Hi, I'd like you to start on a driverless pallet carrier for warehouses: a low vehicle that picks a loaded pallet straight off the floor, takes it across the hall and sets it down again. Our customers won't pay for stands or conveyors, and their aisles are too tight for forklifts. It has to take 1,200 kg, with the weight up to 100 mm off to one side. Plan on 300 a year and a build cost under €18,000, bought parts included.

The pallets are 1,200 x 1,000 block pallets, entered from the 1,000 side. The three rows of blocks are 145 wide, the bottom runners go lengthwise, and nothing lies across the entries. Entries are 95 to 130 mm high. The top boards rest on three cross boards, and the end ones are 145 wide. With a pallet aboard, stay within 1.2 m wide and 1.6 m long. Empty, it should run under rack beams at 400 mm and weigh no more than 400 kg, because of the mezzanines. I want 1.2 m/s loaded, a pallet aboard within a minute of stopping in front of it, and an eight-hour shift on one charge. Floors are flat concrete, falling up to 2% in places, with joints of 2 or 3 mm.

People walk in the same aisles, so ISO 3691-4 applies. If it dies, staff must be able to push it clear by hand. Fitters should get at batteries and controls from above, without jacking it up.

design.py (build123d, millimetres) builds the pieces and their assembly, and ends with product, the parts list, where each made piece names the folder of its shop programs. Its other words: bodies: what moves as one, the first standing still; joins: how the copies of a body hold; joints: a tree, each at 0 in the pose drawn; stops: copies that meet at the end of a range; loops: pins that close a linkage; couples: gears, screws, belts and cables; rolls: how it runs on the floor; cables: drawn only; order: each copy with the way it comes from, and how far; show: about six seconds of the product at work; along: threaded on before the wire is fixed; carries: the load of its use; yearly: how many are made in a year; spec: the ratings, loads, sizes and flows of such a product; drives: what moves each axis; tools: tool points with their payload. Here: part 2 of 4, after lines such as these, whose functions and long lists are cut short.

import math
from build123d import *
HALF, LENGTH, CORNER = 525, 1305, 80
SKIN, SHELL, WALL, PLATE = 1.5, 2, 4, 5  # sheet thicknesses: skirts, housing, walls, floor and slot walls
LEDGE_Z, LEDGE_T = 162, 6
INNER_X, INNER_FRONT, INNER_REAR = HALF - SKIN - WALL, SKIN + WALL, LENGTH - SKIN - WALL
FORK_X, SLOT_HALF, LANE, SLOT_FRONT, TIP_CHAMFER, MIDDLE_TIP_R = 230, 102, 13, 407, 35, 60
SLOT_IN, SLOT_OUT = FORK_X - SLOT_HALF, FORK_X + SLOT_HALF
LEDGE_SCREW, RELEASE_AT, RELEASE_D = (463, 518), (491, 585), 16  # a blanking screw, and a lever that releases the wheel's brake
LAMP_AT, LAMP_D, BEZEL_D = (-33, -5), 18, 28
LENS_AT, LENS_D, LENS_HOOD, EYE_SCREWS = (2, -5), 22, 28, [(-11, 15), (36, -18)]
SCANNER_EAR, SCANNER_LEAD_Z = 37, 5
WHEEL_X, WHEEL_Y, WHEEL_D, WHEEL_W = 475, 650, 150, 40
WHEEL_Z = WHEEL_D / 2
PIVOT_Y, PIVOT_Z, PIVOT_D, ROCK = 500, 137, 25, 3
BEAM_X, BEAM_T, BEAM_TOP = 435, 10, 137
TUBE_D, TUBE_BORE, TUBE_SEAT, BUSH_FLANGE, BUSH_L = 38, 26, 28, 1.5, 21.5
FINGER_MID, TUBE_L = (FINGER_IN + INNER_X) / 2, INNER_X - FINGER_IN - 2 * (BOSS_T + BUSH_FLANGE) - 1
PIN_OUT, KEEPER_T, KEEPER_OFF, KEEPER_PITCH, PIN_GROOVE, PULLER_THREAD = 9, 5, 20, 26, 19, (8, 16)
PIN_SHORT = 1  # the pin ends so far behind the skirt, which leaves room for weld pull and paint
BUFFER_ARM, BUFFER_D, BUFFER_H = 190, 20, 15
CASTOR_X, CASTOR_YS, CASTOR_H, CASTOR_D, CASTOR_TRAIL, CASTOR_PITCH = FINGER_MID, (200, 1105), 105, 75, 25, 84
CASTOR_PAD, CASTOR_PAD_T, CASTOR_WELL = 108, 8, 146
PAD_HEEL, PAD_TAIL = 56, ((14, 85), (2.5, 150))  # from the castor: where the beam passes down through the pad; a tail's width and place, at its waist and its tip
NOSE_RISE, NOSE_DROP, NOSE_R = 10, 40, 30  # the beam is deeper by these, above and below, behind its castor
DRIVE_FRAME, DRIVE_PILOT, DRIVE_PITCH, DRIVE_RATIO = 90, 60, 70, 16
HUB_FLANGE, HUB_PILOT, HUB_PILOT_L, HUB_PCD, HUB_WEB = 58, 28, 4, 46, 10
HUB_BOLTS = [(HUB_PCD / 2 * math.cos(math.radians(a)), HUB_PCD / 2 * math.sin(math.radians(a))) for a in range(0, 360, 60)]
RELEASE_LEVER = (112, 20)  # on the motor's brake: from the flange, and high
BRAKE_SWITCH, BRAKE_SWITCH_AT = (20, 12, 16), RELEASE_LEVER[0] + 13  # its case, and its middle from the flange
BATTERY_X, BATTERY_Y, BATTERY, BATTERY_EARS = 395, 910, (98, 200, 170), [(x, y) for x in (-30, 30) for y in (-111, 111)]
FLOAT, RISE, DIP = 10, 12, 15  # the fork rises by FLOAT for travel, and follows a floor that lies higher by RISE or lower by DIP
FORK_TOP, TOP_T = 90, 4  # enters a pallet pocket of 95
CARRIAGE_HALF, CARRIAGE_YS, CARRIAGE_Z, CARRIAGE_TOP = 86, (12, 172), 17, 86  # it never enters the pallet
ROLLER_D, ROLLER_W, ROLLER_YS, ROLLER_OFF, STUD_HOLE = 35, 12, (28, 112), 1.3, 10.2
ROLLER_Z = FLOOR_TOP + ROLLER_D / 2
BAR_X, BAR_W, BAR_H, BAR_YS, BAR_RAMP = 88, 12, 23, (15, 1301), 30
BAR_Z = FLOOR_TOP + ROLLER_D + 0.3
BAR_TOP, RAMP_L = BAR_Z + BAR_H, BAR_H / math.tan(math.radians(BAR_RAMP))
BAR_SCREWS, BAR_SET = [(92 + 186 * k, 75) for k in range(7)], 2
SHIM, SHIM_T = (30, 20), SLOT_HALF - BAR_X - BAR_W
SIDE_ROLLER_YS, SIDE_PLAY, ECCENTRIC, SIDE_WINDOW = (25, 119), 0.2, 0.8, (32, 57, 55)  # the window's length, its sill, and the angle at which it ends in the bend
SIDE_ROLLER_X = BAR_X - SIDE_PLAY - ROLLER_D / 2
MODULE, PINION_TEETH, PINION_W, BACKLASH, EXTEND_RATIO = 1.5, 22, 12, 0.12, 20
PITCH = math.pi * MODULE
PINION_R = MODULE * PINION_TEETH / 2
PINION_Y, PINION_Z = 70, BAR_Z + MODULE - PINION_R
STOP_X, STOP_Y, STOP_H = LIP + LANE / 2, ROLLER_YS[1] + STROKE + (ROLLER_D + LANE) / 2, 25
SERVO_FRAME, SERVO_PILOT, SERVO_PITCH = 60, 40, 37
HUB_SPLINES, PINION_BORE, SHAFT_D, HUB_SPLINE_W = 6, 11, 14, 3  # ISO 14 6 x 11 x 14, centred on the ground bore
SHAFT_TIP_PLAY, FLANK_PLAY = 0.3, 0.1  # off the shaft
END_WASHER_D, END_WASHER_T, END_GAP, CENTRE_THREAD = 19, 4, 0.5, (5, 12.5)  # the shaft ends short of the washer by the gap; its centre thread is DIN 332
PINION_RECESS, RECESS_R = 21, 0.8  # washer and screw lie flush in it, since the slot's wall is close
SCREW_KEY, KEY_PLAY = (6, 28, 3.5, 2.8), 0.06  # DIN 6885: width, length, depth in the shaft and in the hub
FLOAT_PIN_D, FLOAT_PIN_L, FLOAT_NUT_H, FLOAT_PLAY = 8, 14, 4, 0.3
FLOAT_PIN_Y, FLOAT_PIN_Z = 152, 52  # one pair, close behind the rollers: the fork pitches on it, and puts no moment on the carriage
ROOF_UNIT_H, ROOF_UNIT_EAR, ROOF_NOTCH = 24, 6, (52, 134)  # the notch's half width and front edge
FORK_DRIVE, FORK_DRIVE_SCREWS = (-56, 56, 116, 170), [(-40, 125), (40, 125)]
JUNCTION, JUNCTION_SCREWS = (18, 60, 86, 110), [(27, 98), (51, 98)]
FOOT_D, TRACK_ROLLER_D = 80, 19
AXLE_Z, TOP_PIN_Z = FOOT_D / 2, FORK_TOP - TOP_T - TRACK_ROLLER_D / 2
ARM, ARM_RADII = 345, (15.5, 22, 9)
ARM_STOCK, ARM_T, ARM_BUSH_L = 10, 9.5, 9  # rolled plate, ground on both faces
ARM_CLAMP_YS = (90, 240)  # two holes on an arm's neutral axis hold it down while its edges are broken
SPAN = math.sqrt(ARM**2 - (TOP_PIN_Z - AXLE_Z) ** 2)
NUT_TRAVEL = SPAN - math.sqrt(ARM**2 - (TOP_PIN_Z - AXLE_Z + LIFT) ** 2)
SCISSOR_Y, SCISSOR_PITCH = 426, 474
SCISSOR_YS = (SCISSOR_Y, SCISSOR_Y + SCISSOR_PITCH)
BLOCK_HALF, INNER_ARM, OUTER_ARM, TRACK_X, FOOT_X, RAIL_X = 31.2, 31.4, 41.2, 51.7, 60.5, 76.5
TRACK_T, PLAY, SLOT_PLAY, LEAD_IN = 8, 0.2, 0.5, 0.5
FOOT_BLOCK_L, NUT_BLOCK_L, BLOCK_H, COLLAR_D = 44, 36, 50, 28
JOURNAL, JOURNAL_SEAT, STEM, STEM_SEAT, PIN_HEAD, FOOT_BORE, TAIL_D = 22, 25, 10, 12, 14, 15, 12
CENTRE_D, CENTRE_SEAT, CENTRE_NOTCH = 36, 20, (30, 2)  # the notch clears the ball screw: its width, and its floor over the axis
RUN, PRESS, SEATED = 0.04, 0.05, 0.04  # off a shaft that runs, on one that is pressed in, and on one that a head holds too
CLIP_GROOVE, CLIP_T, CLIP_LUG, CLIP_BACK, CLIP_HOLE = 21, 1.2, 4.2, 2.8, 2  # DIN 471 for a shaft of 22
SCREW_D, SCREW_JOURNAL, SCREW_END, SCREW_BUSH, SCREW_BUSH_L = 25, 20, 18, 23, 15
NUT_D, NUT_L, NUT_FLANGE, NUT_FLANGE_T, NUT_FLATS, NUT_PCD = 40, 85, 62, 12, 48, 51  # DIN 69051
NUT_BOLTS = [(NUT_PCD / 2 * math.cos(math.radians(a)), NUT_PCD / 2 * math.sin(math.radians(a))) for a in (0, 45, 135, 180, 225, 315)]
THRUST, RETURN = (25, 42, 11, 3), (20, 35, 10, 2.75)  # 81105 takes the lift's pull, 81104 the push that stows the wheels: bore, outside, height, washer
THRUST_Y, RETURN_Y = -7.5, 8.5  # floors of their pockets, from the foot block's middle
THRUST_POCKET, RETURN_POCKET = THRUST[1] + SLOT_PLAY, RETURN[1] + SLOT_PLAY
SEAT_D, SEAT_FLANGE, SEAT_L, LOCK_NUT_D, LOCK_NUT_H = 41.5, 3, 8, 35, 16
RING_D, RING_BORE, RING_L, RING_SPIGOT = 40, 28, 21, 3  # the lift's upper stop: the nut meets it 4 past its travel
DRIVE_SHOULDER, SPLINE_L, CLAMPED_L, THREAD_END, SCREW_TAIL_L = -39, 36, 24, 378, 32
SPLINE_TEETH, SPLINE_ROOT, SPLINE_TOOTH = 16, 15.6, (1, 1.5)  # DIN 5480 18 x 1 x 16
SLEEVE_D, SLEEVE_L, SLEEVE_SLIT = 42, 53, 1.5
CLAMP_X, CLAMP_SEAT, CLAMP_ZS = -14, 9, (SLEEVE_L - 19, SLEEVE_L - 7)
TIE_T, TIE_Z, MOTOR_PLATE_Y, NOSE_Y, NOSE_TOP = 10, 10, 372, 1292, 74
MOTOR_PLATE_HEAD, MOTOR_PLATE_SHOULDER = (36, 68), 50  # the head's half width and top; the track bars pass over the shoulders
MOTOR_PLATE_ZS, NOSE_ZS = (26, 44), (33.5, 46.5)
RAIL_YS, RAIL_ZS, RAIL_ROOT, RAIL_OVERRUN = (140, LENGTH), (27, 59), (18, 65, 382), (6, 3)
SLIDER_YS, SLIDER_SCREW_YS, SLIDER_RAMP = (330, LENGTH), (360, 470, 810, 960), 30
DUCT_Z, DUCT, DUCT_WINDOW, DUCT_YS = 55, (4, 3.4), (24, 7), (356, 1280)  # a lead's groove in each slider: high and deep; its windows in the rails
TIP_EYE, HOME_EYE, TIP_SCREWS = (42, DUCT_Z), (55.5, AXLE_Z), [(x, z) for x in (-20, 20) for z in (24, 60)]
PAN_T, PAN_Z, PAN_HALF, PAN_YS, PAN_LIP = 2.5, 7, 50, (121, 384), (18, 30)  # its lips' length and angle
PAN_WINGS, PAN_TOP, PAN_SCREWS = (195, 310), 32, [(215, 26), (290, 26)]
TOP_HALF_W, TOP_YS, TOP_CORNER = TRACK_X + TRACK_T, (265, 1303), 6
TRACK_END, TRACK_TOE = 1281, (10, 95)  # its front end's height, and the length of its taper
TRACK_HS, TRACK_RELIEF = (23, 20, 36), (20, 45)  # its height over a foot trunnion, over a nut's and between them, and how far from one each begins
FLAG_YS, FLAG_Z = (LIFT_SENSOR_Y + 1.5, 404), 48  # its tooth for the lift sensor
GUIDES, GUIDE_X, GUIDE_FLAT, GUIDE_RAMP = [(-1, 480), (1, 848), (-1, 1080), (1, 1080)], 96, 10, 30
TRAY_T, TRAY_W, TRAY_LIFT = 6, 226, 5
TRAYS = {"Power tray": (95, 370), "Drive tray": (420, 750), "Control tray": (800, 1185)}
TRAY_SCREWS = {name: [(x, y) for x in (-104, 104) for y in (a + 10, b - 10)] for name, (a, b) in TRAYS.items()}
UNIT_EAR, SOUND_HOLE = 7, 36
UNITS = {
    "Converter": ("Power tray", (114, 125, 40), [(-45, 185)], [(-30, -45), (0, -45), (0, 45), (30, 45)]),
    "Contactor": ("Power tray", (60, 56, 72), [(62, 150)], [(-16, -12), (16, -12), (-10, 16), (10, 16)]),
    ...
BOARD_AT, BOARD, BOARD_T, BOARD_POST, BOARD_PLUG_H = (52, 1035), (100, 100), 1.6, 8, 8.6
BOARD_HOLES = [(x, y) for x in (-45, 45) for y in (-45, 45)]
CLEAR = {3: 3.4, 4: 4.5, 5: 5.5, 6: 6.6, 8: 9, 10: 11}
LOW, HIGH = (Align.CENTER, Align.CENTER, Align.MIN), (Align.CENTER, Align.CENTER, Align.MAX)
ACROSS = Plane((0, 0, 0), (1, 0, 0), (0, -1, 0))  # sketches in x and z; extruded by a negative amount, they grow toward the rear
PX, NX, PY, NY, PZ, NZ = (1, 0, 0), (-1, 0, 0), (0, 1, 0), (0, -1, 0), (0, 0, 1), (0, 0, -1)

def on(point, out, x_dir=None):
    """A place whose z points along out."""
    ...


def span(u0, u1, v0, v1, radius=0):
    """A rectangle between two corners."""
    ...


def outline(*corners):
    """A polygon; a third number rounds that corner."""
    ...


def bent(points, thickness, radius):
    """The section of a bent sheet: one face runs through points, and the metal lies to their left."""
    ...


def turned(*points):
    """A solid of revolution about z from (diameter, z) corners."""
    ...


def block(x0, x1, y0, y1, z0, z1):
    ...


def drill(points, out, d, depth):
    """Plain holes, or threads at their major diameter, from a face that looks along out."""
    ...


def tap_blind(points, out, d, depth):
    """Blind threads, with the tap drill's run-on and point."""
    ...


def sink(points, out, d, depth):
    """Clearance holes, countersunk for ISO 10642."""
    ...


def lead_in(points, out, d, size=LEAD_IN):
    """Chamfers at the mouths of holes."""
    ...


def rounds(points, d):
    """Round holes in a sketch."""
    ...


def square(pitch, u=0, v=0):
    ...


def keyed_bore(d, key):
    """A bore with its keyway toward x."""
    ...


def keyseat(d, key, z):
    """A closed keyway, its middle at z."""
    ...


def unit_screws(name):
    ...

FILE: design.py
# ================================================================ rockers
def make_rocker_beam():
    nose, heel, pad = CASTOR_YS[0] - CASTOR_PAD / 2 + 8, CASTOR_YS[0] + PAD_HEEL, CASTOR_H + CASTOR_PAD_T
    tail, belly, crest, seat = WHEEL_Y + 62, WHEEL_Z - DRIVE_FRAME / 2 - 3, BEAM_TOP + NOSE_RISE, PIVOT_Y - BUFFER_ARM - BUFFER_D
    under = [(nose, pad), (heel, pad), (heel, CASTOR_H), (heel + NOSE_R / 2, CASTOR_H, NOSE_R), (heel + 2 * NOSE_R, CASTOR_H - NOSE_DROP, NOSE_R), (WHEEL_Y - 60, belly, 30), (tail, belly, 15)]
    over = [(tail, BEAM_TOP, 5), (seat, BEAM_TOP, NOSE_R), (heel + 8, crest, NOSE_R), (CASTOR_YS[0] + 20, crest, NOSE_R), (nose, pad + 14, 6)]
    with BuildPart() as beam:
        with BuildSketch(Plane.YZ):
            add(outline(*under, *over))
            with Locations((PIVOT_Y, PIVOT_Z)):
                Circle(TUBE_D / 2 + 10)
            rounds([(PIVOT_Y, PIVOT_Z)], TUBE_D + PLAY)
            rounds([(WHEEL_Y, WHEEL_Z)], DRIVE_PILOT + 2 * PLAY)
            rounds(square(DRIVE_PITCH, WHEEL_Y, WHEEL_Z), CLEAR[8])
        extrude(amount=BEAM_T / 2, both=True)
        tap_blind([(0, PIVOT_Y + s * BUFFER_ARM, BEAM_TOP) for s in (-1, 1)], PZ, 6, 12)
    return beam.part


def make_rocker_tube():
    end, seat = TUBE_L / 2, TUBE_L / 2 - BUSH_L
    half = [(TUBE_BORE, seat), (TUBE_SEAT, seat), (TUBE_SEAT, end - 0.5), (TUBE_SEAT + 1, end), (TUBE_D - 1, end), (TUBE_D, end - 0.5)]
    with BuildPart() as tube:
        add(turned(*half, *[(d, -z) for d, z in half[::-1]]))
    return tube.part


def make_castor_pad():  # the nose's tension flange: its tails are welded along both sides of the beam, and run out at its neutral axis. Turned over, it serves on the left
    half, beam, slot = CASTOR_PAD / 2, BEAM_X + BEAM_T / 2 - CASTOR_X, BEAM_T / 2 + PLAY
    (waist, knee), (tip, end) = PAD_TAIL
    sides = {s: [(s * half, -half, 10), (s * half, half, 10), (beam + s * (slot + waist), knee, NOSE_R), (beam + s * (slot + tip), end)] for s in (-1, 1)}
    with BuildPart() as pad:
        with BuildSketch():
            add(outline(*sides[1], *sides[-1][::-1]))
            add(span(beam - slot, beam + slot, PAD_HEEL, end), mode=Mode.SUBTRACT)
        extrude(amount=CASTOR_PAD_T)
        drill([(x, y, CASTOR_PAD_T) for x, y in square(CASTOR_PITCH)], PZ, 8, CASTOR_PAD_T)
    return pad.part


PIN_L = HALF - SKIN - PIN_SHORT - SLOT_OUT


def make_rocker_pin():  # goes in and is drawn from outside, behind the skirt
    d, groove = PIVOT_D - RUN, -KEEPER_T - 0.15
    with BuildPart() as pin:
        add(turned((0, -PIN_OUT), (d - 2, -PIN_OUT), (d, 1 - PIN_OUT), (d, groove), (PIN_GROOVE, groove), (PIN_GROOVE, 0), (d, 0), (d, PIN_L - 1), (d - 2, PIN_L), (0, PIN_L)))
        tap_blind([(0, 0, PIN_L)], PZ, *PULLER_THREAD)
    return pin.part


def make_pin_keeper():  # DIN 15058
    with BuildPart() as keeper:
        with BuildSketch():
            RectangleRounded(2 * KEEPER_OFF - PIN_GROOVE - 2 * PLAY, KEEPER_PITCH + 16, 2)
            rounds([(0, s * KEEPER_PITCH / 2) for s in (-1, 1)], CLEAR[5])
        extrude(amount=KEEPER_T)
    return keeper.part


def make_tray(name):
    front, rear = TRAYS[name]
    with BuildPart() as tray:
        with BuildSketch():
            add(span(-TRAY_W / 2, TRAY_W / 2, front, rear, 6))
            rounds(TRAY_SCREWS[name], CLEAR[5])
            if name == UNITS["Speaker"][0]:
                rounds(UNITS["Speaker"][2], SOUND_HOLE)
        extrude(amount=TRAY_T)
        drill([(x, y, TRAY_T) for unit in UNITS if UNITS[unit][0] == name for x, y in unit_screws(unit)], PZ, 4, TRAY_T)
        if name == "Control tray":
            drill([(BOARD_AT[0] + x, BOARD_AT[1] + y, TRAY_T) for x, y in BOARD_HOLES], PZ, 3, TRAY_T)
    return tray.part


def make_interface_board():
    with BuildPart() as board:
        with BuildSketch():
            RectangleRounded(*BOARD, 3)
            rounds(BOARD_HOLES, 3.2)
        extrude(amount=BOARD_T)
    return board.part


# ================================================================ fork tracks and carriage
# The teeth run out at both ends, so that the fork rolls in and out of its slot with its pinion on
RACK_GAPS = [PINION_Y + k * PITCH for k in range(round((BAR_YS[0] - PINION_Y) / PITCH), round((BAR_YS[1] - PINION_Y) / PITCH))]


def make_support_bar():  # the ramp at its end is deeper than DIP, and lifts the guides of a fork that comes home low
    front, rear = BAR_YS
    with BuildPart() as bar:
        with BuildSketch(Plane.YZ):
            add(outline((front, BAR_Z), (rear, BAR_Z), (rear - RAMP_L, BAR_TOP), (front, BAR_TOP)))
        extrude(amount=BAR_W / 2, both=True)
        drill([(BAR_W / 2, y, z) for y, z in BAR_SCREWS], PX, 5, BAR_W)
    return bar.part


def make_rack():  # a support bar with teeth in its underside
    flank, half = math.tan(math.radians(20)), PITCH / 4 + BACKLASH / 2
    gap = [(-half - MODULE * flank, BAR_Z), (1.25 * MODULE * flank - half, BAR_Z + 2.25 * MODULE), (half - 1.25 * MODULE * flank, BAR_Z + 2.25 * MODULE), (half + MODULE * flank, BAR_Z)]
    with BuildPart() as rack:
        add(make_support_bar())
        with BuildSketch(Plane.YZ):
            Polygon((0, 0), (LENGTH, 0), *[(y + u, z) for y in RACK_GAPS for u, z in gap][::-1], align=None)
            add(span(RACK_GAPS[-1], LENGTH, 0, BAR_TOP))  # the last gap cuts the ramp's point off
        extrude(amount=BAR_W, both=True, mode=Mode.SUBTRACT)
    return rack.part


def make_track_shim():  # hangs on one screw, behind rack or support bar; the pack's thickness is chosen there to suit the welded wall
    with BuildPart() as shim:
        with BuildSketch(Plane.YZ):
            RectangleRounded(*SHIM, 2)
            with Locations((0, -SHIM[1] / 2)):
                SlotCenterToCenter(SHIM[1], CLEAR[5], rotation=90, mode=Mode.SUBTRACT)
        extrude(amount=SHIM_T / 2, both=True)
    return shim.part


def make_stop_block():  # ends the carriage's stroke, and guides the fork's slider at the slot's mouth; with these off, the fork comes out
    with BuildPart() as stop:
        Box(LANE, LANE, STOP_H, align=LOW)
        drill([(0, 0, STOP_H)], PZ, 6, STOP_H)
    return stop.part


def straight_spline(root, tip, width):
    with BuildSketch(mode=Mode.PRIVATE) as sketch:
        with PolarLocations(tip / 4, HUB_SPLINES):
            Rectangle(tip / 2, width)
        Circle(tip / 2, mode=Mode.INTERSECT)
        Circle(root / 2)
    return sketch.sketch


def make_pinion():
    base, root, tip = PINION_R * math.cos(math.radians(20)), PINION_R - 1.25 * MODULE, PINION_R + MODULE
    involute = lambda r: math.sqrt(max((r / base) ** 2 - 1, 0)) - math.acos(min(base / r, 1))
    half = lambda r: (PITCH / 2 - BACKLASH) / (2 * PINION_R) + involute(PINION_R) - involute(r)
    radii, floor = [base + (tip - base) * k / 5 for k in range(6)], PINION_W - END_WASHER_T
    with BuildPart() as pinion:
        with BuildSketch():
            with BuildLine():
                for k in range(PINION_TEETH):
                    at = lambda r, s, k=k: (r * math.cos(a := 2 * math.pi * k / PINION_TEETH + s * half(r)), r * math.sin(a))
                    Line(at(root, -1), at(base, -1))
                    Spline(*[at(r, -1) for r in radii])
                    RadiusArc(at(tip, -1), at(tip, 1), -tip)
                    Spline(*[at(r, 1) for r in radii[::-1]])
                    Line(at(base, 1), at(root, 1))
                    RadiusArc(at(root, 1), at(root, -1, k + 1), -root)
            make_face()
            add(straight_spline(PINION_BORE, SHAFT_D, HUB_SPLINE_W), mode=Mode.SUBTRACT)
        extrude(amount=PINION_W)
        with BuildSketch(Plane.XZ):
            add(outline((0, floor), (PINION_RECESS / 2, floor, RECESS_R), (PINION_RECESS / 2, PINION_W), (0, PINION_W)))
        revolve(axis=Axis.Z, mode=Mode.SUBTRACT)
        lead_in([(0, 0, PINION_W)], PZ, PINION_RECESS)
        lead_in([(0, 0, 0)], NZ, PINION_BORE)
    return pinion.part


def make_end_washer():
    with BuildPart() as washer:
        Cylinder(END_WASHER_D / 2, END_WASHER_T, align=HIGH)
        sink([(0, 0, 0)], PZ, CENTRE_THREAD[0], END_WASHER_T)
    return washer.part


def make_carriage(side):
    """side: where its pinion lies."""
    opening, sill, angle = SIDE_WINDOW
    knee = Vector(CARRIAGE_HALF - 2 * WALL, CARRIAGE_TOP - 2 * WALL)
    lintel = knee + Vector(math.cos(math.radians(angle)), math.sin(math.radians(angle))) * 4 * WALL
    with BuildPart() as carriage:
        with BuildSketch(ACROSS.offset(-CARRIAGE_YS[0])):
            add(bent([(CARRIAGE_HALF, CARRIAGE_Z), (CARRIAGE_HALF, CARRIAGE_TOP), (-CARRIAGE_HALF, CARRIAGE_TOP), (-CARRIAGE_HALF, CARRIAGE_Z)], WALL, WALL))
        extrude(amount=CARRIAGE_YS[0] - CARRIAGE_YS[1])
        with BuildSketch(Plane.YZ):
            with Locations(*[(v, ROLLER_Z) for v in ROLLER_YS]):
                Circle(STUD_HOLE / 2)
            with Locations((FLOAT_PIN_Y, FLOAT_PIN_Z + (RISE - DIP) / 2)):
                SlotCenterToCenter(RISE + DIP, FLOAT_PIN_D + FLOAT_PLAY, rotation=90)
        extrude(amount=CARRIAGE_HALF, both=True, mode=Mode.SUBTRACT)
        with BuildSketch(*[ACROSS.offset(-v) for v in SIDE_ROLLER_YS]):  # the side rollers look out through the flanges
            for s in (-1, 1):
                add(outline((s * knee.X, sill), (s * knee.X, knee.Y), (s * lintel.X, lintel.Y), (s * lintel.X, sill)))
        extrude(amount=opening / 2, both=True, mode=Mode.SUBTRACT)
        with BuildSketch(Plane.YZ):  # keyhole: the gearbox's shaft comes up from below, then its pilot goes in
            with Locations((PINION_Y, PINION_Z)):
                Circle(SERVO_PILOT / 2 + 0.1)
            add(span(PINION_Y - 9, PINION_Y + 9, 0, PINION_Z))
        extrude(amount=side * CARRIAGE_HALF, mode=Mode.SUBTRACT)
        sink([(side * CARRIAGE_HALF, u, v) for u, v in square(SERVO_PITCH, PINION_Y, PINION_Z)], (side, 0, 0), 5, WALL)
        with BuildSketch(Plane.XY.offset(CARRIAGE_TOP)):  # the lift motor rises into this notch, and the leads come up through it
            add(span(-ROOF_NOTCH[0], ROOF_NOTCH[0], ROOF_NOTCH[1], 2 * CARRIAGE_YS[1], 5))
        extrude(amount=-WALL, mode=Mode.SUBTRACT)
        drill([(s * SIDE_ROLLER_X, v + ECCENTRIC, CARRIAGE_TOP) for s in (-1, 1) for v in SIDE_ROLLER_YS], PZ, STUD_HOLE, WALL)
        drill([(u, v, CARRIAGE_TOP) for u, v in JUNCTION_SCREWS + FORK_DRIVE_SCREWS], PZ, 4, WALL)
    return carriage.part


# ================================================================ scissors
def make_arm(centre, head, thickness):
    """centre: its middle hole; head: the mouth of its top one. All lead in from -x, the side toward the fork's middle."""
    with BuildPart() as arm:
        with BuildSketch(Plane.YZ):
            with BuildLine():
                a, b = (math.asin((ARM_RADII[1] - r) / (ARM / 2)) for r in ARM_RADII[::2])
                edge = [(y + r * math.sin(t), r * math.cos(t)) for y, r, t in ((0, ARM_RADII[0], -a), (ARM / 2, ARM_RADII[1], -a), (ARM / 2, ARM_RADII[1], b), (ARM, ARM_RADII[2], b))]
                Line(*edge[:2])
                ThreePointArc(edge[1], (ARM / 2, ARM_RADII[1]), edge[2])
                Line(*edge[2:])
                mirror(about=Plane.XZ)
                for (y, z), end in ((edge[0], -ARM_RADII[0]), (edge[3], ARM + ARM_RADII[2])):
                    ThreePointArc((y, z), (end, 0), (y, -z))
            make_face()
        extrude(amount=thickness / 2, both=True)
        for y, d, size in ((0, JOURNAL_SEAT, LEAD_IN), (ARM / 2, centre, LEAD_IN), (ARM, STEM_SEAT, (head - STEM_SEAT) / 2)):
            drill([(-thickness / 2, y, 0)], NX, d, thickness)
            lead_in([(-thickness / 2, y, 0)], NX, d, size)
        drill([(-thickness / 2, y, 0) for y in ARM_CLAMP_YS], NX, CLEAR[5], thickness)
    return arm.part


def make_inner_arm(thickness=ARM_T):  # from the foot block to a track roller
    return make_arm(JOURNAL_SEAT, PIN_HEAD, thickness)


def make_outer_arm(thickness=ARM_T):  # from the nut block to a top pin; pressed on the centre axle, a pair of them is one stiff frame
    return make_arm(CENTRE_SEAT, STEM_SEAT + 2 * LEAD_IN, thickness)


def clip_groove(z):
    """Corners of a circlip groove that begins at z on a journal."""
    return [(JOURNAL - RUN, z), (CLIP_GROOVE, z), (CLIP_GROOVE, z + CLIP_T + 0.1), (JOURNAL - RUN, z + CLIP_T + 0.1)]


WHEEL_SEAT = [(JOURNAL - RUN, FOOT_X - 0.5), (JOURNAL - RUN - 1, FOOT_X), (FOOT_BORE - 0.02, FOOT_X)]
# one trunnion of each block and one end of the centre axle, as (diameter, x) from the middle part's side outward
FOOT_TRUNNION = [(JOURNAL - RUN, BLOCK_HALF), *clip_groove(INNER_ARM + ARM_T + PLAY), *WHEEL_SEAT, (FOOT_BORE - 0.02, RAIL_X - 0.5), (FOOT_BORE - 1.02, RAIL_X)]
NUT_TRUNNION = [(COLLAR_D, BLOCK_HALF), (COLLAR_D, OUTER_ARM - PLAY), (JOURNAL - RUN, OUTER_ARM - PLAY), *clip_groove(OUTER_ARM + ARM_T + PLAY), *WHEEL_SEAT,
                (FOOT_BORE - 0.02, RAIL_X - PLAY), (TAIL_D, RAIL_X - PLAY), (TAIL_D, RAIL_X + PLATE - 0.8), (TAIL_D - 1, RAIL_X + PLATE - 0.3)]
AXLE_END = [(JOURNAL - RUN, BLOCK_HALF), (JOURNAL - RUN, OUTER_ARM - 0.2), (JOURNAL - RUN - 0.4, OUTER_ARM), (CENTRE_SEAT + PRESS, OUTER_ARM),
            (CENTRE_SEAT + PRESS, OUTER_ARM + ARM_T - LEAD_IN), (CENTRE_SEAT + PRESS - 2 * LEAD_IN, OUTER_ARM + ARM_T)]


def trunnion_block(trunnion, length):
    with BuildPart(mode=Mode.PRIVATE) as part:
        Box(2 * BLOCK_HALF, length, BLOCK_H)
        with Locations(on((0, 0, 0), PX), on((0, 0, 0), NX)):
            add(turned((0, BLOCK_HALF), *trunnion, (0, trunnion[-1][1])))
    return part.part


def make_foot_block():  # the ball screw's fixed bearing: a bush between two thrust bearings
    half = FOOT_BLOCK_L / 2
    with BuildPart() as foot:
        add(trunnion_block(FOOT_TRUNNION, FOOT_BLOCK_L))
        drill([(0, half, 0)], PY, SCREW_BUSH, FOOT_BLOCK_L)
        for y, out, d, floor in ((-half, NY, THRUST_POCKET, THRUST_Y), (half, PY, RETURN_POCKET, RETURN_Y)):
            drill([(0, y, 0)], out, d, abs(y - floor))
            lead_in([(0, y, 0)], out, d)
        lead_in([(0, RETURN_Y, 0)], PY, SCREW_BUSH)
        for s in (-1, 1):
            tap_blind([(s * RAIL_X, 0, 0)], (s, 0, 0), 8, 14)
    return foot.part


def make_nut_block():
    with BuildPart() as nut:
        add(trunnion_block(NUT_TRUNNION, NUT_BLOCK_L))
        drill([(0, NUT_BLOCK_L / 2, 0)], PY, NUT_D + RUN, NUT_BLOCK_L)
        lead_in([(0, NUT_BLOCK_L / 2, 0)], PY, NUT_D + RUN)
        tap_blind([(x, NUT_BLOCK_L / 2, z) for x, z in NUT_BOLTS], PY, 6, 15)
    return nut.part


def make_pin(profile):
    with BuildPart() as pin:
        add(turned((0, profile[0][1]), *profile, (0, profile[-1][1])))
    return pin.part


def make_centre_axle():  # runs through both sides of a scissor, so that the arms' offset bends it and doesn't pry at their bushes
    half = [(CENTRE_D, BLOCK_HALF), *AXLE_END]
    width, floor = CENTRE_NOTCH
    with BuildPart() as axle:
        add(make_pin([*[(d, -z) for d, z in half[::-1]], *half]))
        add(block(-CENTRE_D, CENTRE_D, -CENTRE_D, floor, -width / 2, width / 2), mode=Mode.SUBTRACT)
    return axle.part


def stem_pin(stem, seat):
    """A pin from its tip: the stem lies in the outer arms' lane, the seat and its cone head beside it."""
    d, head = STEM_SEAT + SEATED, (PIN_HEAD - STEM_SEAT) / 2
    return [(STEM - RUN - 1, 0), (STEM - RUN, LEAD_IN), (STEM - RUN, stem), (d - 1, stem), (d, stem + LEAD_IN), (d, stem + seat - head), (PIN_HEAD, stem + seat)]


TOP_PIN, ROLLER_PIN = stem_pin(TRACK_X - OUTER_ARM, TRACK_T), stem_pin(OUTER_ARM - INNER_ARM, ARM_T)


def make_top_pin():
    return make_pin(TOP_PIN)


def make_roller_pin():
    return make_pin(ROLLER_PIN)


def make_track_roller():  # runs under the top plate, between the inner arm and the track bar
    with BuildPart() as roller:
        Cylinder(TRACK_ROLLER_D / 2, ARM_T, align=LOW)
        chamfer(roller.edges().filter_by(GeomType.CIRCLE), LEAD_IN)
        Hole(STEM_SEAT / 2)
        lead_in([(0, 0, ARM_T)], PZ, STEM_SEAT)
    return roller.part


STOP_RING = [(RETURN_POCKET + SEATED - 1, -RING_SPIGOT), (RETURN_POCKET + SEATED, LEAD_IN - RING_SPIGOT), (RETURN_POCKET + SEATED, 0), (RING_D, 0)]

def make_stop_ring():  # closes the foot block's rear pocket, and stops the ball nut
    with BuildPart() as ring:
        add(turned((RING_BORE, -RING_SPIGOT), *STOP_RING, (RING_D, RING_L), (RING_BORE, RING_L)))
    return ring.part


def make_sleeve():
    """Joins the two ball screws of a fork. It slides on the front one's key, and is clamped on the rear one when both scissors stand level."""
    seats = [(CLAMP_X, -CLAMP_SEAT, z) for z in CLAMP_ZS]
    with BuildPart() as sleeve:
        Cylinder(SLEEVE_D / 2, SLEEVE_L, align=LOW)
        chamfer(sleeve.edges().filter_by(GeomType.CIRCLE), 0.5)
        with BuildSketch():
            add(keyed_bore(SCREW_END, SCREW_KEY))
            add(span(-SLEEVE_D, 0, -SLEEVE_SLIT / 2, SLEEVE_SLIT / 2))
        extrude(amount=SLEEVE_L, mode=Mode.SUBTRACT)
        drill(seats, PY, 11, SLEEVE_D / 2)
        drill(seats, NY, CLEAR[6], CLAMP_SEAT)
        drill(seats, NY, 6, SLEEVE_D)
    return sleeve.part


def make_thrust_seat():  # centres the thrust bearing on the ball screw, and takes the lock nut
    with BuildPart() as seat:
        spigot = THRUST[0] - RUN
        add(turned((SCREW_JOURNAL, -SEAT_L), (spigot - 0.6, -SEAT_L), (spigot, 0.3 - SEAT_L), (spigot, 0), (SEAT_D, 0), (SEAT_D, SEAT_FLANGE), (SCREW_JOURNAL, SEAT_FLANGE)))
    return seat.part


NOSE_SCREWS = [(NOSE_Y + TIE_T / 2, z) for z in NOSE_ZS]


def make_rail(side):
    low, high, step = RAIL_ROOT
    (front, rear), (bottom, top) = RAIL_YS, RAIL_ZS
    with BuildPart() as rail:
        with BuildSketch(Plane.YZ):
            add(outline((front, low, 5), (step, low), (step + bottom - low, bottom), (rear, bottom, 1), (rear, top, 1), (step + high - top, top), (step, high), (front, high, 5)))
            with Locations(*[(y + SPAN + (RAIL_OVERRUN[1] - RAIL_OVERRUN[0] - NUT_TRAVEL) / 2, AXLE_Z) for y in SCISSOR_YS]):  # the nut blocks never reach their ends
                SlotCenterToCenter(NUT_TRAVEL + sum(RAIL_OVERRUN), TAIL_D + SLOT_PLAY, mode=Mode.SUBTRACT)
            rounds([(y, AXLE_Z) for y in SCISSOR_YS], CLEAR[8])
            rounds(NOSE_SCREWS, CLEAR[5])
            with Locations((DUCT_YS[0], DUCT_Z)):
                SlotOverall(*DUCT_WINDOW, mode=Mode.SUBTRACT)
            if side > 0:  # the tip sensor's lead leaves its duct here
                add(span(DUCT_YS[1] - DUCT_WINDOW[0] / 2, DUCT_YS[1] + DUCT_WINDOW[0] / 2, DUCT_Z - DUCT[0] / 2, high, 2), mode=Mode.SUBTRACT)
        extrude(amount=PLATE / 2, both=True)
        x, out = side * PLATE / 2, (side, 0, 0)
        drill([(x, FLOAT_PIN_Y, FLOAT_PIN_Z)], out, FLOAT_PIN_D, PLATE)
        drill([(x, y, AXLE_Z) for y in SLIDER_SCREW_YS], out, 5, PLATE)
        sink([(x, MOTOR_PLATE_Y + TIE_T / 2, z) for z in MOTOR_PLATE_ZS], out, 5, PLATE)
        sink([(x, y, z) for y, z in PAN_SCREWS], out, 4, PLATE)
    return rail.part


def slider_section(side):
    """Corners across it, from the axles' height, and through it, from the rail."""
    (bottom, top), (width, depth) = RAIL_ZS, DUCT
    duct = [(DUCT_Z - width / 2, 0), (DUCT_Z - width / 2, depth), (DUCT_Z + width / 2, depth), (DUCT_Z + width / 2, 0)]
    return [(side * (AXLE_Z - z), out) for z, out in ((bottom, 0), *duct, (top, 0), (top, PLATE), (bottom, PLATE))]


def make_slider(side):
    """Guides the fork between the stop blocks at the slot's mouth. Its groove, closed by the rail, is the duct of a lead from the tip."""
    front, rear = SLIDER_YS
    with BuildPart() as slider:
        with BuildSketch(ACROSS.offset(-front)):
            add(outline(*slider_section(side)))
        extrude(amount=front - rear)
        with BuildSketch(Plane.YZ):
            add(outline((front, 0), (front + PLATE / math.tan(math.radians(SLIDER_RAMP)), PLATE), (front, PLATE)))
        extrude(amount=RAIL_ZS[1], both=True, mode=Mode.SUBTRACT)
        sink([(z - AXLE_Z, y, PLATE) for y, z in NOSE_SCREWS] + [(0, y, PLATE) for y in SLIDER_SCREW_YS], PZ, 5, PLATE)
        drill([(0, y, PLATE) for y in SCISSOR_YS], PZ, 15, PLATE)  # round the heads of the rail's screws
    return slider.part


def make_motor_plate():
    head, top = MOTOR_PLATE_HEAD
    half = [(RAIL_X, TIE_Z), (RAIL_X, MOTOR_PLATE_SHOULDER), (head, MOTOR_PLATE_SHOULDER), (head, top)]
    with BuildPart() as plate:
        with BuildSketch(ACROSS):
            add(outline(*[(x, z, 2) for x, z in half], *[(-x, z, 2) for x, z in half[::-1]]))
            rounds([(0, AXLE_Z)], SERVO_PILOT + PLAY)
            rounds(square(SERVO_PITCH, 0, AXLE_Z), CLEAR[5])
        extrude(amount=-TIE_T)
        drill([(HOME_EYE[0], 0, HOME_EYE[1])], NY, 8, TIE_T)
        for s in (-1, 1):
            tap_blind([(s * RAIL_X, TIE_T / 2, z) for z in MOTOR_PLATE_ZS], (s, 0, 0), 5, 11)
    return plate.part


def make_nose_plate():
    with BuildPart() as plate:
        with BuildSketch(ACROSS):
            add(span(-RAIL_X, RAIL_X, TIE_Z, NOSE_TOP, 3))
            rounds([TIP_EYE], 8.5)
        extrude(amount=-TIE_T)
        drill([(x, 0, z) for x, z in TIP_SCREWS], NY, 4, TIE_T)
        for s in (-1, 1):
            tap_blind([(s * RAIL_X, TIE_T / 2, z) for z in NOSE_ZS], (s, 0, 0), 5, 11)
    return plate.part


def make_skid_pan():  # under the lift motor; its lips ride the fork's root over what lies on the floor
    (front, rear), (lip, angle) = PAN_YS, PAN_LIP
    run, rise, flat = lip * math.cos(math.radians(angle)), lip * math.sin(math.radians(angle)), RAIL_X - 3 * PAN_T
    with BuildPart() as pan:
        with BuildSketch(Plane.YZ):
            add(bent([(front - run, PAN_Z + rise), (front, PAN_Z), (rear, PAN_Z), (rear + run, PAN_Z + rise)], PAN_T, PAN_T))
        extrude(amount=PAN_HALF, both=True)
        with BuildSketch(ACROSS.offset(-PAN_WINGS[0])):
            add(bent([(-RAIL_X, PAN_TOP), (-RAIL_X, PAN_Z), (RAIL_X, PAN_Z), (RAIL_X, PAN_TOP)], PAN_T, PAN_T))
        extrude(amount=PAN_WINGS[0] - PAN_WINGS[1])
        with BuildSketch(Plane.XY.offset(PAN_Z)):
            half = [(PAN_HALF, front + lip), (flat, PAN_WINGS[0]), (flat, PAN_WINGS[1]), (PAN_HALF, rear - lip)]
            add(outline(*half, *[(-x, y) for x, y in half[::-1]]))
        extrude(amount=PAN_T)
        for s in (-1, 1):
            drill([(s * RAIL_X, y, z) for y, z in PAN_SCREWS], (s, 0, 0), 4, PAN_T)
    return pan.part


def make_top_plate():
    """Its tapered guides rest on rack and support bar while the scissors lift the wheels for travel."""
    root = RAIL_X + PLATE
    ramp = GUIDE_FLAT / 2 + (GUIDE_X - root) / math.tan(math.radians(GUIDE_RAMP))
    with BuildPart() as plate:
        with BuildSketch(Plane.XY.offset(FORK_TOP)):
            add(span(-TOP_HALF_W, TOP_HALF_W, *TOP_YS, TOP_CORNER))
            for s, y in GUIDES:
                half = [(TOP_HALF_W, ramp), (root, ramp), (GUIDE_X, GUIDE_FLAT / 2)]
                add(outline(*[(s * x, y - v) for x, v in half], *[(s * x, y + v) for x, v in half[::-1]]))
        extrude(amount=-TOP_T)
    return plate.part


def make_track_bar(side):  # the top plate's web; the two bars hold outer arms and rollers between them, with 1 a side for weld pull and paint
    top, front, (near, far), (toe, taper) = FORK_TOP - TOP_T, TOP_YS[0] + TOP_CORNER, TRACK_RELIEF, TRACK_TOE
    foot, nut, deep = (top - height for height in TRACK_HS)
    trunnions = [(y + along, z) for y in SCISSOR_YS for along, z in ((0, foot), (SPAN, nut))]
    edge = [(front, top - toe), (front + taper, foot), (FLAG_YS[0], foot, 4), (FLAG_YS[0], FLAG_Z), (FLAG_YS[1], FLAG_Z), (FLAG_YS[1], foot, 4)]
    for (a, z_a), (b, z_b) in zip(trunnions, trunnions[1:]):
        edge += [(a + near, z_a), (a + far, deep), (b - far, deep), (b - near, z_b)]
    with BuildPart() as bar:
        with BuildSketch(Plane.YZ):
            add(outline((front, top), *edge, (TRACK_END, nut), (TRACK_END, top)))
            rounds([(y, TOP_PIN_Z) for y in SCISSOR_YS], STEM_SEAT)
        extrude(amount=TRACK_T / 2, both=True)
        lead_in([(side * TRACK_T / 2, y, TOP_PIN_Z) for y in SCISSOR_YS], (side, 0, 0), STEM_SEAT, (PIN_HEAD - STEM_SEAT) / 2)
    return bar.part


# ================================================================ bought: fasteners and bearings
def socket(af, z, depth):
    with BuildPart(mode=Mode.PRIVATE) as key:
        with BuildSketch(Plane.XY.offset(z)):
            RegularPolygon(af / 2, 6, major_radius=False)
        extrude(amount=-depth)
    return key.part


def make_screw(kind, d, length):
    """ISO 4762 cap, ISO 7380 button or ISO 10642 flush head."""
    tip = [(d, 0.12 * d - length), (0.76 * d, -length), (0, -length)]
    small_key = {3: 2, 4: 2.5, 5: 3, 6: 4, 8: 5}[d]
    with BuildPart() as screw:
        if kind == "Cap":
            head = {3: 5.5, 4: 7, 5: 8.5, 6: 10, 8: 13}[d]
            add(turned((0, d), (0.9 * head, d), (head, 0.9 * d), (head, 0), (d, 0), *tip))
            add(socket({3: 2.5, 4: 3, 5: 4, 6: 5, 8: 6}[d], d, 0.55 * d), mode=Mode.SUBTRACT)
        elif kind == "Button":
            head, high = {3: 5.7, 4: 7.6, 5: 9.5, 6: 10.5, 8: 14}[d], 0.55 * d
            add(turned((0, high), (0.45 * head, high), (0.72 * head, 0.72 * high), (0.91 * head, 0.4 * high), (head, 0.15 * high), (head, 0), (d, 0), *tip))
            add(socket(small_key, high, 0.6 * high), mode=Mode.SUBTRACT)
        else:
            add(turned((0, 0), (2.24 * d, 0), (d, -0.62 * d), *tip))
            add(socket(small_key, 0, 0.42 * d), mode=Mode.SUBTRACT)
    return screw.part


def make_nut(af, height, d):
    with BuildPart() as nut:
        add(socket(af, height, height))
        Hole(d / 2)
    return nut.part


def make_nylon_nut():  # ISO 7040 M10
    with BuildPart() as nut:
        add(make_nut(16, 8.4, 10))
        add(turned((10, 8.4), (15, 8.4), (15, 10.4), (12.8, 11.4), (10, 11.4)))
    return nut.part


def make_ring(bore, outside, height, lead=0):
    """A bush, spacer or bearing ring that stands on z = 0."""
    with BuildPart() as ring:
        Cylinder(outside / 2, height, align=LOW)
        Hole(bore / 2)
        if lead:
            chamfer(ring.edges().filter_by(GeomType.CIRCLE), lead)
    return ring.part


def make_rocker_bush():
    with BuildPart() as bush:
        add(turned((PIVOT_D, BUSH_FLANGE), (35, BUSH_FLANGE), (35, 0), (TUBE_SEAT, 0), (TUBE_SEAT, 2 - BUSH_L), (TUBE_SEAT - 0.5, BUSH_FLANGE - BUSH_L), (PIVOT_D, BUSH_FLANGE - BUSH_L)))
    return bush.part


def make_circlip():
    inner, across = CLIP_GROOVE / 2, 0.95 * CLIP_LUG
    with BuildPart() as ring:
        with BuildSketch():
            with Locations((0, 0.2 * CLIP_BACK)):
                Circle(inner + 0.8 * CLIP_BACK)
            with Locations((-across, -0.6 * inner), (across, -0.6 * inner)):
                Rectangle(CLIP_LUG, inner + CLIP_LUG, align=(Align.CENTER, Align.MAX))
            Circle(inner + CLIP_LUG, mode=Mode.INTERSECT)
            Circle(inner, mode=Mode.SUBTRACT)
            Rectangle(0.9 * CLIP_LUG, inner + 2 * CLIP_LUG, align=(Align.CENTER, Align.MAX), mode=Mode.SUBTRACT)
            down = math.sqrt((inner + CLIP_LUG - CLIP_HOLE) ** 2 - across**2)
            rounds([(-across, -down), (across, -down)], CLIP_HOLE)
        extrude(amount=CLIP_T)
    return ring.part


def make_key(size):
    width, length = size[:2]
    with BuildPart() as key:
        with BuildSketch():
            SlotOverall(length, width)
        extrude(amount=width)
        chamfer(key.edges().group_by(Axis.Z)[-1], 0.25)
    return key.part


def make_float_pin():
    with BuildPart() as pin:
        add(make_pin([(FLOAT_PIN_D - 1.6, 0), (FLOAT_PIN_D, 0.8), (FLOAT_PIN_D, FLOAT_PIN_L - 0.4), (FLOAT_PIN_D - 0.8, FLOAT_PIN_L)]))
        add(block(-FLOAT_PIN_D, FLOAT_PIN_D, -0.6, 0.6, FLOAT_PIN_L - 2, FLOAT_PIN_L), mode=Mode.SUBTRACT)
    return pin.part


def make_buffer():
    return make_pin([(5, -10), (6, -9.5), (6, 0), (BUFFER_D, 0), (BUFFER_D, BUFFER_H - 1), (BUFFER_D - 2, BUFFER_H)])


HOME_PAD_H = ROLLER_YS[0] - ROLLER_D / 2 - INNER_FRONT


def make_home_pad():
    return make_pin([(10, -HOME_PAD_H), (12, 0)])


RELEASE_L = 22
RELEASE_ARM = (40, 12, 6)  # its lever: long, wide and thick; turned outward, it stays within the bumper


def make_brake_release():  # its lever pulls a Bowden cable while it is held outward, and springs back when let go; so a dead vehicle can be pushed, but doesn't run away
    d, (reach, width, thickness) = RELEASE_D, RELEASE_ARM
    with BuildPart() as release:
        add(make_pin([(d - 1, -RELEASE_L), (d - 1, -8), (d + 0.8, -6.6), (d + 0.8, -LEDGE_T), (d, -LEDGE_T), (d, 0), (d + 4, 0), (d + 4, 9), (d + 2, 10)]))
        with BuildSketch(Plane.XY.offset(2)):
            add(span(-width / 2, width / 2, -reach, width / 2, 5))
        extrude(amount=thickness)
    return release.part


def make_board_post():
    with BuildPart() as post:
        add(socket(5.5, BOARD_POST, BOARD_POST))
        Cylinder(1.5, 6, align=HIGH)
        drill([(0, 0, BOARD_POST)], PZ, 3, 6)
    return post.part


def make_thrust_washer(bearing, clear=0):
    """clear: what a housing washer's bore is wider by."""
    bore, outside, _, thickness = bearing
    return make_ring(bore + clear, outside, thickness)


def make_thrust_rollers(bearing):
    bore, outside, height, washer = bearing
    d = height - 2 * washer
    with BuildPart() as rollers:
        with Locations((0, 0, -1.6)):
            add(make_ring(bore + 0.1, outside - 0.3, 3.2))
        with PolarLocations((bore + outside) / 4, 13):
            Cylinder(d / 2, d, rotation=(0, 90, 0))
    return rollers.part


def make_lock_nut():
    with BuildPart() as nut:
        add(make_ring(SCREW_JOURNAL, LOCK_NUT_D, LOCK_NUT_H, 0.5))
        with PolarLocations(LOCK_NUT_D / 2, 4):
            Box(4, 4, LOCK_NUT_H, align=LOW, mode=Mode.SUBTRACT)
    return nut.part


SCREW_KEY_Y = THREAD_END + SCREW_TAIL_L - SCREW_KEY[1] / 2 - 1.5
WASHER_SEAT = SCREW_JOURNAL + 0.01  # k6
LOCK_THREAD = (THRUST_Y - THRUST[2] - 1, DRIVE_SHOULDER)


def spline_section(play=0):
    depth, width = SPLINE_TOOTH
    with BuildSketch(mode=Mode.PRIVATE) as sketch:
        Circle(SPLINE_ROOT / 2 + play)
        with PolarLocations(SPLINE_ROOT / 2, SPLINE_TEETH):
            Rectangle(2 * (depth + play), width + 2 * play)
    return sketch.sketch


def make_ball_screw(front):
    """Along z, from the middle of its foot block; the ball thread is drawn at its major diameter. The front one has a spline, and a keyed tail."""
    shoulder, clamped, sliding, journal = RETURN_Y + RETURN[2], SCREW_END - 0.02, SCREW_END - 0.1, SCREW_JOURNAL - RUN
    seat = [(journal, shoulder - RETURN[3] - LEAD_IN), (WASHER_SEAT, shoulder - RETURN[3]), (WASHER_SEAT, shoulder)]
    profile = [(SCREW_JOURNAL - 1, DRIVE_SHOULDER), (SCREW_JOURNAL, DRIVE_SHOULDER + 0.5), (SCREW_JOURNAL, LOCK_THREAD[0]), (journal, LOCK_THREAD[0]), *seat, (SCREW_D, shoulder), (SCREW_D, THREAD_END - 1), (SCREW_D - 2, THREAD_END)]
    if front:
        profile += [(sliding, THREAD_END), (sliding, THREAD_END + SCREW_TAIL_L - 0.5), (sliding - 1, THREAD_END + SCREW_TAIL_L)]
    else:
        profile[:0] = [(clamped - 1, DRIVE_SHOULDER - CLAMPED_L), (clamped, DRIVE_SHOULDER - CLAMPED_L + 0.5), (clamped, DRIVE_SHOULDER)]
    with BuildPart() as screw:
        add(make_pin(profile))
        if front:
            with BuildSketch(Plane.XY.offset(DRIVE_SHOULDER)):
                add(spline_section())
            extrude(amount=-SPLINE_L)
            add(keyseat(SCREW_END, SCREW_KEY, SCREW_KEY_Y), mode=Mode.SUBTRACT)
    return screw.part


def make_ball_nut():
    with BuildPart() as nut:
        with BuildSketch():
            Circle(NUT_FLANGE / 2)
            Rectangle(NUT_FLANGE, NUT_FLATS, mode=Mode.INTERSECT)
            rounds(NUT_BOLTS, CLEAR[6])
        extrude(amount=NUT_FLANGE_T)
        Cylinder(NUT_D / 2, NUT_L - NUT_FLANGE_T, align=HIGH)
        chamfer(nut.edges().filter_by(GeomType.CIRCLE).sort_by(Axis.Z)[0], 0.8)
        Hole(SCREW_D / 2 + 0.2)
        with Locations((0, 0, NUT_FLANGE_T), (0, 0, NUT_FLANGE_T - NUT_L)):  # wipers
            Cylinder(SCREW_D / 2 + 4, 2, mode=Mode.SUBTRACT)
    return nut.part


# ================================================================ bought: wheels
FOOT_W = RAIL_X - PLAY - FOOT_X


def make_foot_bearing():
    with BuildPart() as bearing:
        add(turned((FOOT_BORE, 0.5), (FOOT_BORE + 1, 0), (21, 0), (21, 6), (26, 6), (26, FOOT_W - 6), (21, FOOT_W - 6), (21, FOOT_W), (FOOT_BORE, FOOT_W)))
    return bearing.part


def make_foot_wheel():
    half = [(26.1, 5.95), (21.1, 5.95), (21.1, 2.5), (35, 2.5), (35, 0.6), (FOOT_D - 3, 0.6), (FOOT_D, 2)]
    with BuildPart() as wheel:
        add(turned(*half, *[(d, FOOT_W - z) for d, z in half[::-1]]))
    return wheel.part


STUD_JOURNAL, STUD_L, SIDE_STUD_L = 13, 17, 10.5


def make_roller_stud(length, eccentric=0):
    """From the carriage's face. An eccentric one is turned by its tip until the roller meets its bar, and locked by its nut."""
    collar, head = ROLLER_OFF - 0.1, ROLLER_OFF + ROLLER_W + 0.1
    with BuildPart() as stud:
        add(make_pin([(9, -length), (10, 0.5 - length), (10, 0), (STUD_JOURNAL + 2, 0), (STUD_JOURNAL + 2, collar)]))
        with Locations((0, -eccentric, 0)):
            add(make_pin([(STUD_JOURNAL, collar), (STUD_JOURNAL, head), (STUD_JOURNAL + 4, head), (STUD_JOURNAL + 3, head + 0.9)]))
        add(socket(5, 5 - length if eccentric else head + 0.9, 5), mode=Mode.SUBTRACT)
    return stud.part


def make_roller():
    return make_ring(STUD_JOURNAL + 0.1, ROLLER_D, ROLLER_W, 0.5)


def make_castor_plate():
    with BuildPart() as plate:
        with BuildSketch():
            RectangleRounded(CASTOR_PITCH + 18, CASTOR_PITCH + 18, 9)
            rounds(square(CASTOR_PITCH), CLEAR[8])
        extrude(amount=-6)
        add(make_pin([(32, -22), (32, -19.1), (24, -19.1), (24, -11), (76, -11), (76, -6)]))
    return plate.part


CASTOR_AXLE = (0, CASTOR_TRAIL, CASTOR_D / 2 - CASTOR_H)


def make_castor_fork():
    with BuildPart() as fork:
        with Locations((0, 0, -27)):
            Cylinder(40, 15.9, align=LOW)
        with BuildSketch(Plane.YZ):
            add(outline((-25, -27), (36, -27), (CASTOR_TRAIL + 15, CASTOR_AXLE[2] - 14, 12), (CASTOR_TRAIL - 20, CASTOR_AXLE[2] - 14, 12)))
        extrude(amount=6, both=True)
        with Locations(on(CASTOR_AXLE, PX)):
            add(make_pin([(22, -32), (22, -29.2), (15, -29.2), (15, 29.2), (22, 29.2), (22, 32)]))
        add(make_pin([(32.4, -22.4), (32.4, -19), (24.1, -19), (24.1, -11)]), mode=Mode.SUBTRACT)
    return fork.part


def make_castor_wheel():
    with BuildPart() as wheel:
        add(turned((15.1, 0), (CASTOR_D - 4, 0), (CASTOR_D, 2), (CASTOR_D, 22.8), (CASTOR_D - 4, 24.8), (56, 24.8), (54, 22.8), (15.1, 22.8)))
    return wheel.part


WHEEL_IN = WHEEL_X - WHEEL_W / 2 - BEAM_X  # wheel and gearbox count from the gearbox's flange


def make_drive_hub():
    a, b, rim = WHEEL_IN, WHEEL_IN + WHEEL_W, WHEEL_D - 24
    with BuildPart() as hub:
        add(turned((HUB_PILOT, a + 1), (HUB_PILOT + 2, a), (rim, a), (rim, b), (rim - 12, b), (rim - 20, a + HUB_WEB), (HUB_PILOT, a + HUB_WEB)))
        drill([(x, y, a + HUB_WEB) for x, y in HUB_BOLTS], PZ, CLEAR[6], HUB_WEB)
    return hub.part


def make_drive_tyre():
    with BuildPart() as tyre:
        with Locations((0, 0, WHEEL_IN)):
            Cylinder(WHEEL_D / 2, WHEEL_W, align=LOW)
        fillet(tyre.edges().filter_by(GeomType.CIRCLE), 4)
        Cylinder(WHEEL_D / 2 - 12, 4 * WHEEL_W, mode=Mode.SUBTRACT)
    return tyre.part


# ================================================================ bought: servo gear motors
# frame, length with brake and encoder, place of the plug from the flange and the way it points
MOTORS = {"Drive": (80, 172, 150, 90), "Extension": (SERVO_FRAME, 100, 62, 90), "Lift": (SERVO_FRAME, 168, 40, 0)}
MOTOR_PLUG, ELBOW_X = (16, 18, 22), 39  # the lift motor's plug is an elbow, which looks forward
EXTEND_GEAR_L, LIFT_GEAR_L, DRIVE_GEAR_L = 60, 86, 112


def make_motor(name):
    """Flange on z = 0, body below: stator, brake and encoder cap."""
    frame, length, plug, way = MOTORS[name]
    with BuildPart() as motor:
        with BuildSketch():
            RectangleRounded(frame, frame, 5)
        extrude(amount=-8)
        with BuildSketch():
            Rectangle(frame, frame)
            Rectangle(1.16 * frame, 1.16 * frame, rotation=45, mode=Mode.INTERSECT)
        extrude(amount=22 - length)
        Cylinder(frame / 2 - 3, length, align=HIGH)
        chamfer(motor.edges().group_by(Axis.Z)[0], 2)
        with Locations(Rotation(0, 0, way)), Locations((frame / 2, 0, -plug)):
            Box(*MOTOR_PLUG)
        if name == "Lift":
            with Locations((ELBOW_X, 0, -plug)):
                Box(*MOTOR_PLUG)
        if name == "Drive":
            with Locations((0, frame / 2, -RELEASE_LEVER[0])):
                Box(14, RELEASE_LEVER[1], 6, align=(Align.CENTER, Align.MIN, Align.CENTER))
        add(make_pin([(10.1, 8 - length), (10.1, 0.42 * -length - 18), (0.56 * frame, 0.42 * -length - 18), (0.56 * frame, -13), (14.1, -13), (14.1, 0)]), mode=Mode.SUBTRACT)
    return motor.part


def make_brake_switch():  # the release lever holds it closed; as soon as the lever is pulled, both its contacts open
    frame, (_, height, length) = MOTORS["Drive"][0], BRAKE_SWITCH
    with BuildPart() as switch:
        with Locations((0, (frame + height) / 2, -BRAKE_SWITCH_AT)):
            Box(*BRAKE_SWITCH)
            Cylinder(2, length / 2 + 2, align=LOW)
    return switch.part


def make_rotor(name, reach):
    """With the gearbox's sun shaft, which ends at reach."""
    frame, length = MOTORS[name][:2]
    return make_pin([(10, 8.1 - length), (10, 0.42 * -length - 17), (0.54 * frame, 0.42 * -length - 17), (0.54 * frame, -13.1), (14, -13.1), (14, reach)])


CARRIER_L = 36


def make_gearbox(length):
    """Planetary, frame 60: output flange on z = 0, body below."""
    with BuildPart() as case:
        Cylinder(SERVO_FRAME / 2, length, align=HIGH)
        with BuildSketch(Plane.XY.offset(-length)):
            RectangleRounded(SERVO_FRAME, SERVO_FRAME, 5)
        extrude(amount=16)
        Cylinder(SERVO_PILOT / 2, 3, align=LOW)
        add(make_pin([(14.4, -length), (14.4, -CARRIER_L - 14.1), (44.2, -CARRIER_L - 14.1), (44.2, -13.9), (26.1, -13.9), (26.1, 3)]), mode=Mode.SUBTRACT)
        drill([(x, y, 0) for x, y in square(SERVO_PITCH)], PZ, 5, 11)
    return case.part


PINION_AT = BAR_X - (CARRIAGE_HALF - WALL)  # from the gearbox's flange
SHAFT_END = PINION_AT + PINION_W - END_WASHER_T - END_GAP


def make_extension_output():
    tip = SHAFT_D - SHAFT_TIP_PLAY
    with BuildPart() as output:
        with BuildSketch(Plane.XY.offset(PINION_AT)):
            add(straight_spline(PINION_BORE - RUN, tip, HUB_SPLINE_W - FLANK_PLAY))
        extrude(amount=SHAFT_END - PINION_AT)
        add(make_pin([(SHAFT_D, PINION_AT), (SHAFT_D, SHAFT_END - LEAD_IN), (SHAFT_D - 2 * LEAD_IN, SHAFT_END)]), mode=Mode.INTERSECT)
        add(make_pin([(44, -CARRIER_L - 14), (44, -14), (26, -14), (26, 3), (17, 3), (17, PINION_AT)]))
        tap_blind([(0, 0, SHAFT_END)], PZ, *CENTRE_THREAD)
    return output.part


def make_lift_output():
    """A hollow shaft for the ball screw's spline."""
    mouth = SCISSOR_Y + DRIVE_SHOULDER - MOTOR_PLATE_Y - 0.5
    with BuildPart() as output:
        add(make_pin([(44, -CARRIER_L - 14), (44, -14), (26, -14), (26, mouth)]))
        with BuildSketch(Plane.XY.offset(mouth)):
            add(spline_section(0.02))
        extrude(amount=-SPLINE_L - 1, mode=Mode.SUBTRACT)
        lead_in([(0, 0, mouth)], PZ, SPLINE_ROOT, 1.5)
    return output.part


def make_drive_gearbox():
    """Bevel stage in a cube behind the flange at z = 0, planetary stage along -y."""
    with BuildPart() as case:
        Box(DRIVE_FRAME, DRIVE_FRAME, DRIVE_FRAME - 2, align=HIGH)
        chamfer(case.edges(), 2)
        Cylinder(DRIVE_PILOT / 2, 8, align=LOW)
        with Locations(on((0, 0, -DRIVE_FRAME / 2), NY)):
            Cylinder(39, DRIVE_GEAR_L, align=LOW)
        with BuildSketch(Plane(on((0, -DRIVE_GEAR_L, -DRIVE_FRAME / 2), PY))):
            RectangleRounded(80, 80, 5)
        extrude(amount=18)
        add(make_pin([(35.1, -78.1), (35.1, -32.1), (70.4, -32.1), (70.4, -19.9), (35.1, -19.9), (35.1, 8)]), mode=Mode.SUBTRACT)
        drill([(0, -DRIVE_GEAR_L, -DRIVE_FRAME / 2)], NY, 14.4, DRIVE_GEAR_L)
        drill([(x, y, 0) for x, y in square(DRIVE_PITCH)], PZ, 8, 16)
    return case.part


HUB_THREAD = (WHEEL_IN, 8.5)


def make_drive_output():
    pilot, end, back = HUB_PILOT - 0.02, WHEEL_IN + HUB_PILOT_L, HUB_THREAD[1]
    with BuildPart() as output:
        add(make_pin([(35, -78), (35, -32), (70, -32), (70, -20), (35, -20), (35, back), (HUB_FLANGE, back), (HUB_FLANGE, WHEEL_IN), (pilot, WHEEL_IN), (pilot, end - 0.5), (pilot - 1, end)]))
        drill([(x, y, WHEEL_IN) for x, y in HUB_BOLTS], PZ, 6, WHEEL_IN - back)
    return output.part


# ================================================================ bought: electrics
def make_unit(name):
    """A cased unit on a base plate with two ears, and its keyed sockets on top."""
    _, (width, length, height), _, sockets = UNITS[name]
    with BuildPart() as unit:
        Box(width, length, height, align=LOW)
        fillet(unit.edges().filter_by(Axis.Z), 3)
        with BuildSketch():
            RectangleRounded(min(width, 44), length + 4 * UNIT_EAR, 4)
            rounds([(0, s * (length / 2 + UNIT_EAR)) for s in (-1, 1)], CLEAR[4])
        extrude(amount=3)
        if name in ("Servo drive", "Brake chopper", "Computer", "Converter"):  # cooling fins
            with Locations((0, 0, height / 2 + 2)), GridLocations(width, 10, 2, int(length / 10) - 2):
                Box(10, 5, height, mode=Mode.SUBTRACT)
        if name == "Speaker":  # its cone faces down, over holes in the tray and the floor
            add(turned((0, 0), (SOUND_HOLE - 2, 0), (12, 6), (0, 4)), mode=Mode.SUBTRACT)
        with Locations(*[(x, y, height) for x, y in sockets]):
            Box(13, 12, 8, align=LOW)
    return unit.part


BATTERY_POLES = [(-25, -70), (25, -70), (0, -30)]  # minus, plus, data


def make_battery():
    width, length, height = BATTERY
    with BuildPart() as battery:
        Box(width, length, height, align=LOW)
        fillet(battery.edges().filter_by(Axis.Z), 5)
        with BuildSketch():
            RectangleRounded(width - 10, length + 40, 5)
            rounds(BATTERY_EARS, CLEAR[5])
        extrude(amount=PLATE)
        add(block(-width / 2, width / 2, -length / 2, -10, height - 45, height), mode=Mode.SUBTRACT)  # the terminals stand on a step
        with Locations(*[(x, y, height - 45) for x, y in BATTERY_POLES]):
            Cylinder(9, 8, align=LOW)
    return battery.part


def make_scanner_base():
    with BuildPart() as base:
        Cylinder(28, 18, align=LOW)
        chamfer(base.edges().group_by(Axis.Z)[-1], 2)
        with BuildSketch():
            SlotCenterToCenter(2 * SCANNER_EAR, 14, rotation=90)
            rounds([(0, -SCANNER_EAR), (0, SCANNER_EAR)], CLEAR[4])
        extrude(amount=4)
        add(block(-38, -20, -8, 8, 0, 14))
        add(block(-27, -20, -10, 10, 0, 56))  # the spine behind the window
    return base.part


def make_scanner_head():
    with BuildPart() as head:
        add(make_pin([(48, 18), (48, 22), (42, 23), (42, 35), (54, 35.5), (54, 36.5), (42, 37), (42, 57), (38, 59)]))
        add(block(-40, -20, -10, 10, 0, 56), mode=Mode.SUBTRACT)
        with Locations((0, 0, 39)), PolarLocations(21, 9, -120, 270):
            Box(3, 5, 15, align=LOW, mode=Mode.SUBTRACT)
    return head.part


def make_camera(width, height, lenses, screws):
    """Its front lies on z = 0, behind the sheet that it is screwed to."""
    with BuildPart() as camera:
        Box(width, height, 26, align=HIGH)
        fillet(camera.edges().filter_by(Axis.Z), 4)
        for x, d, out in lenses:
            with Locations((x, 0, 0)):
                add(turned((0, 0), (d, 0), (d, out), (d - 4, out), (d - 7, out - 2.5), (0, out - 1.5)))
        with Locations((width / 2, 0, -13)):
            Box(12, 12, 12)
        drill([(x, y, 0) for x, y in screws], PZ, 3, 8)
    return camera.part


def make_navigation_camera():
    with BuildPart() as camera:
        add(make_camera(104, 50, [], EYE_SCREWS))
        with BuildSketch(), Locations(LENS_AT):
            RectangleRounded(LENS_HOOD, LENS_HOOD, 6)
        extrude(amount=9)
        with Locations(LENS_AT):
            add(turned((0, 9), (LENS_D, 9), (LENS_D - 4, 6), (0, 7.5)), mode=Mode.SUBTRACT)
        with Locations(LAMP_AT):
            add(turned((LAMP_D, 0), (BEZEL_D, 0), (BEZEL_D, 3), (BEZEL_D - 3, 4), (LAMP_D, 3)))
    return camera.part
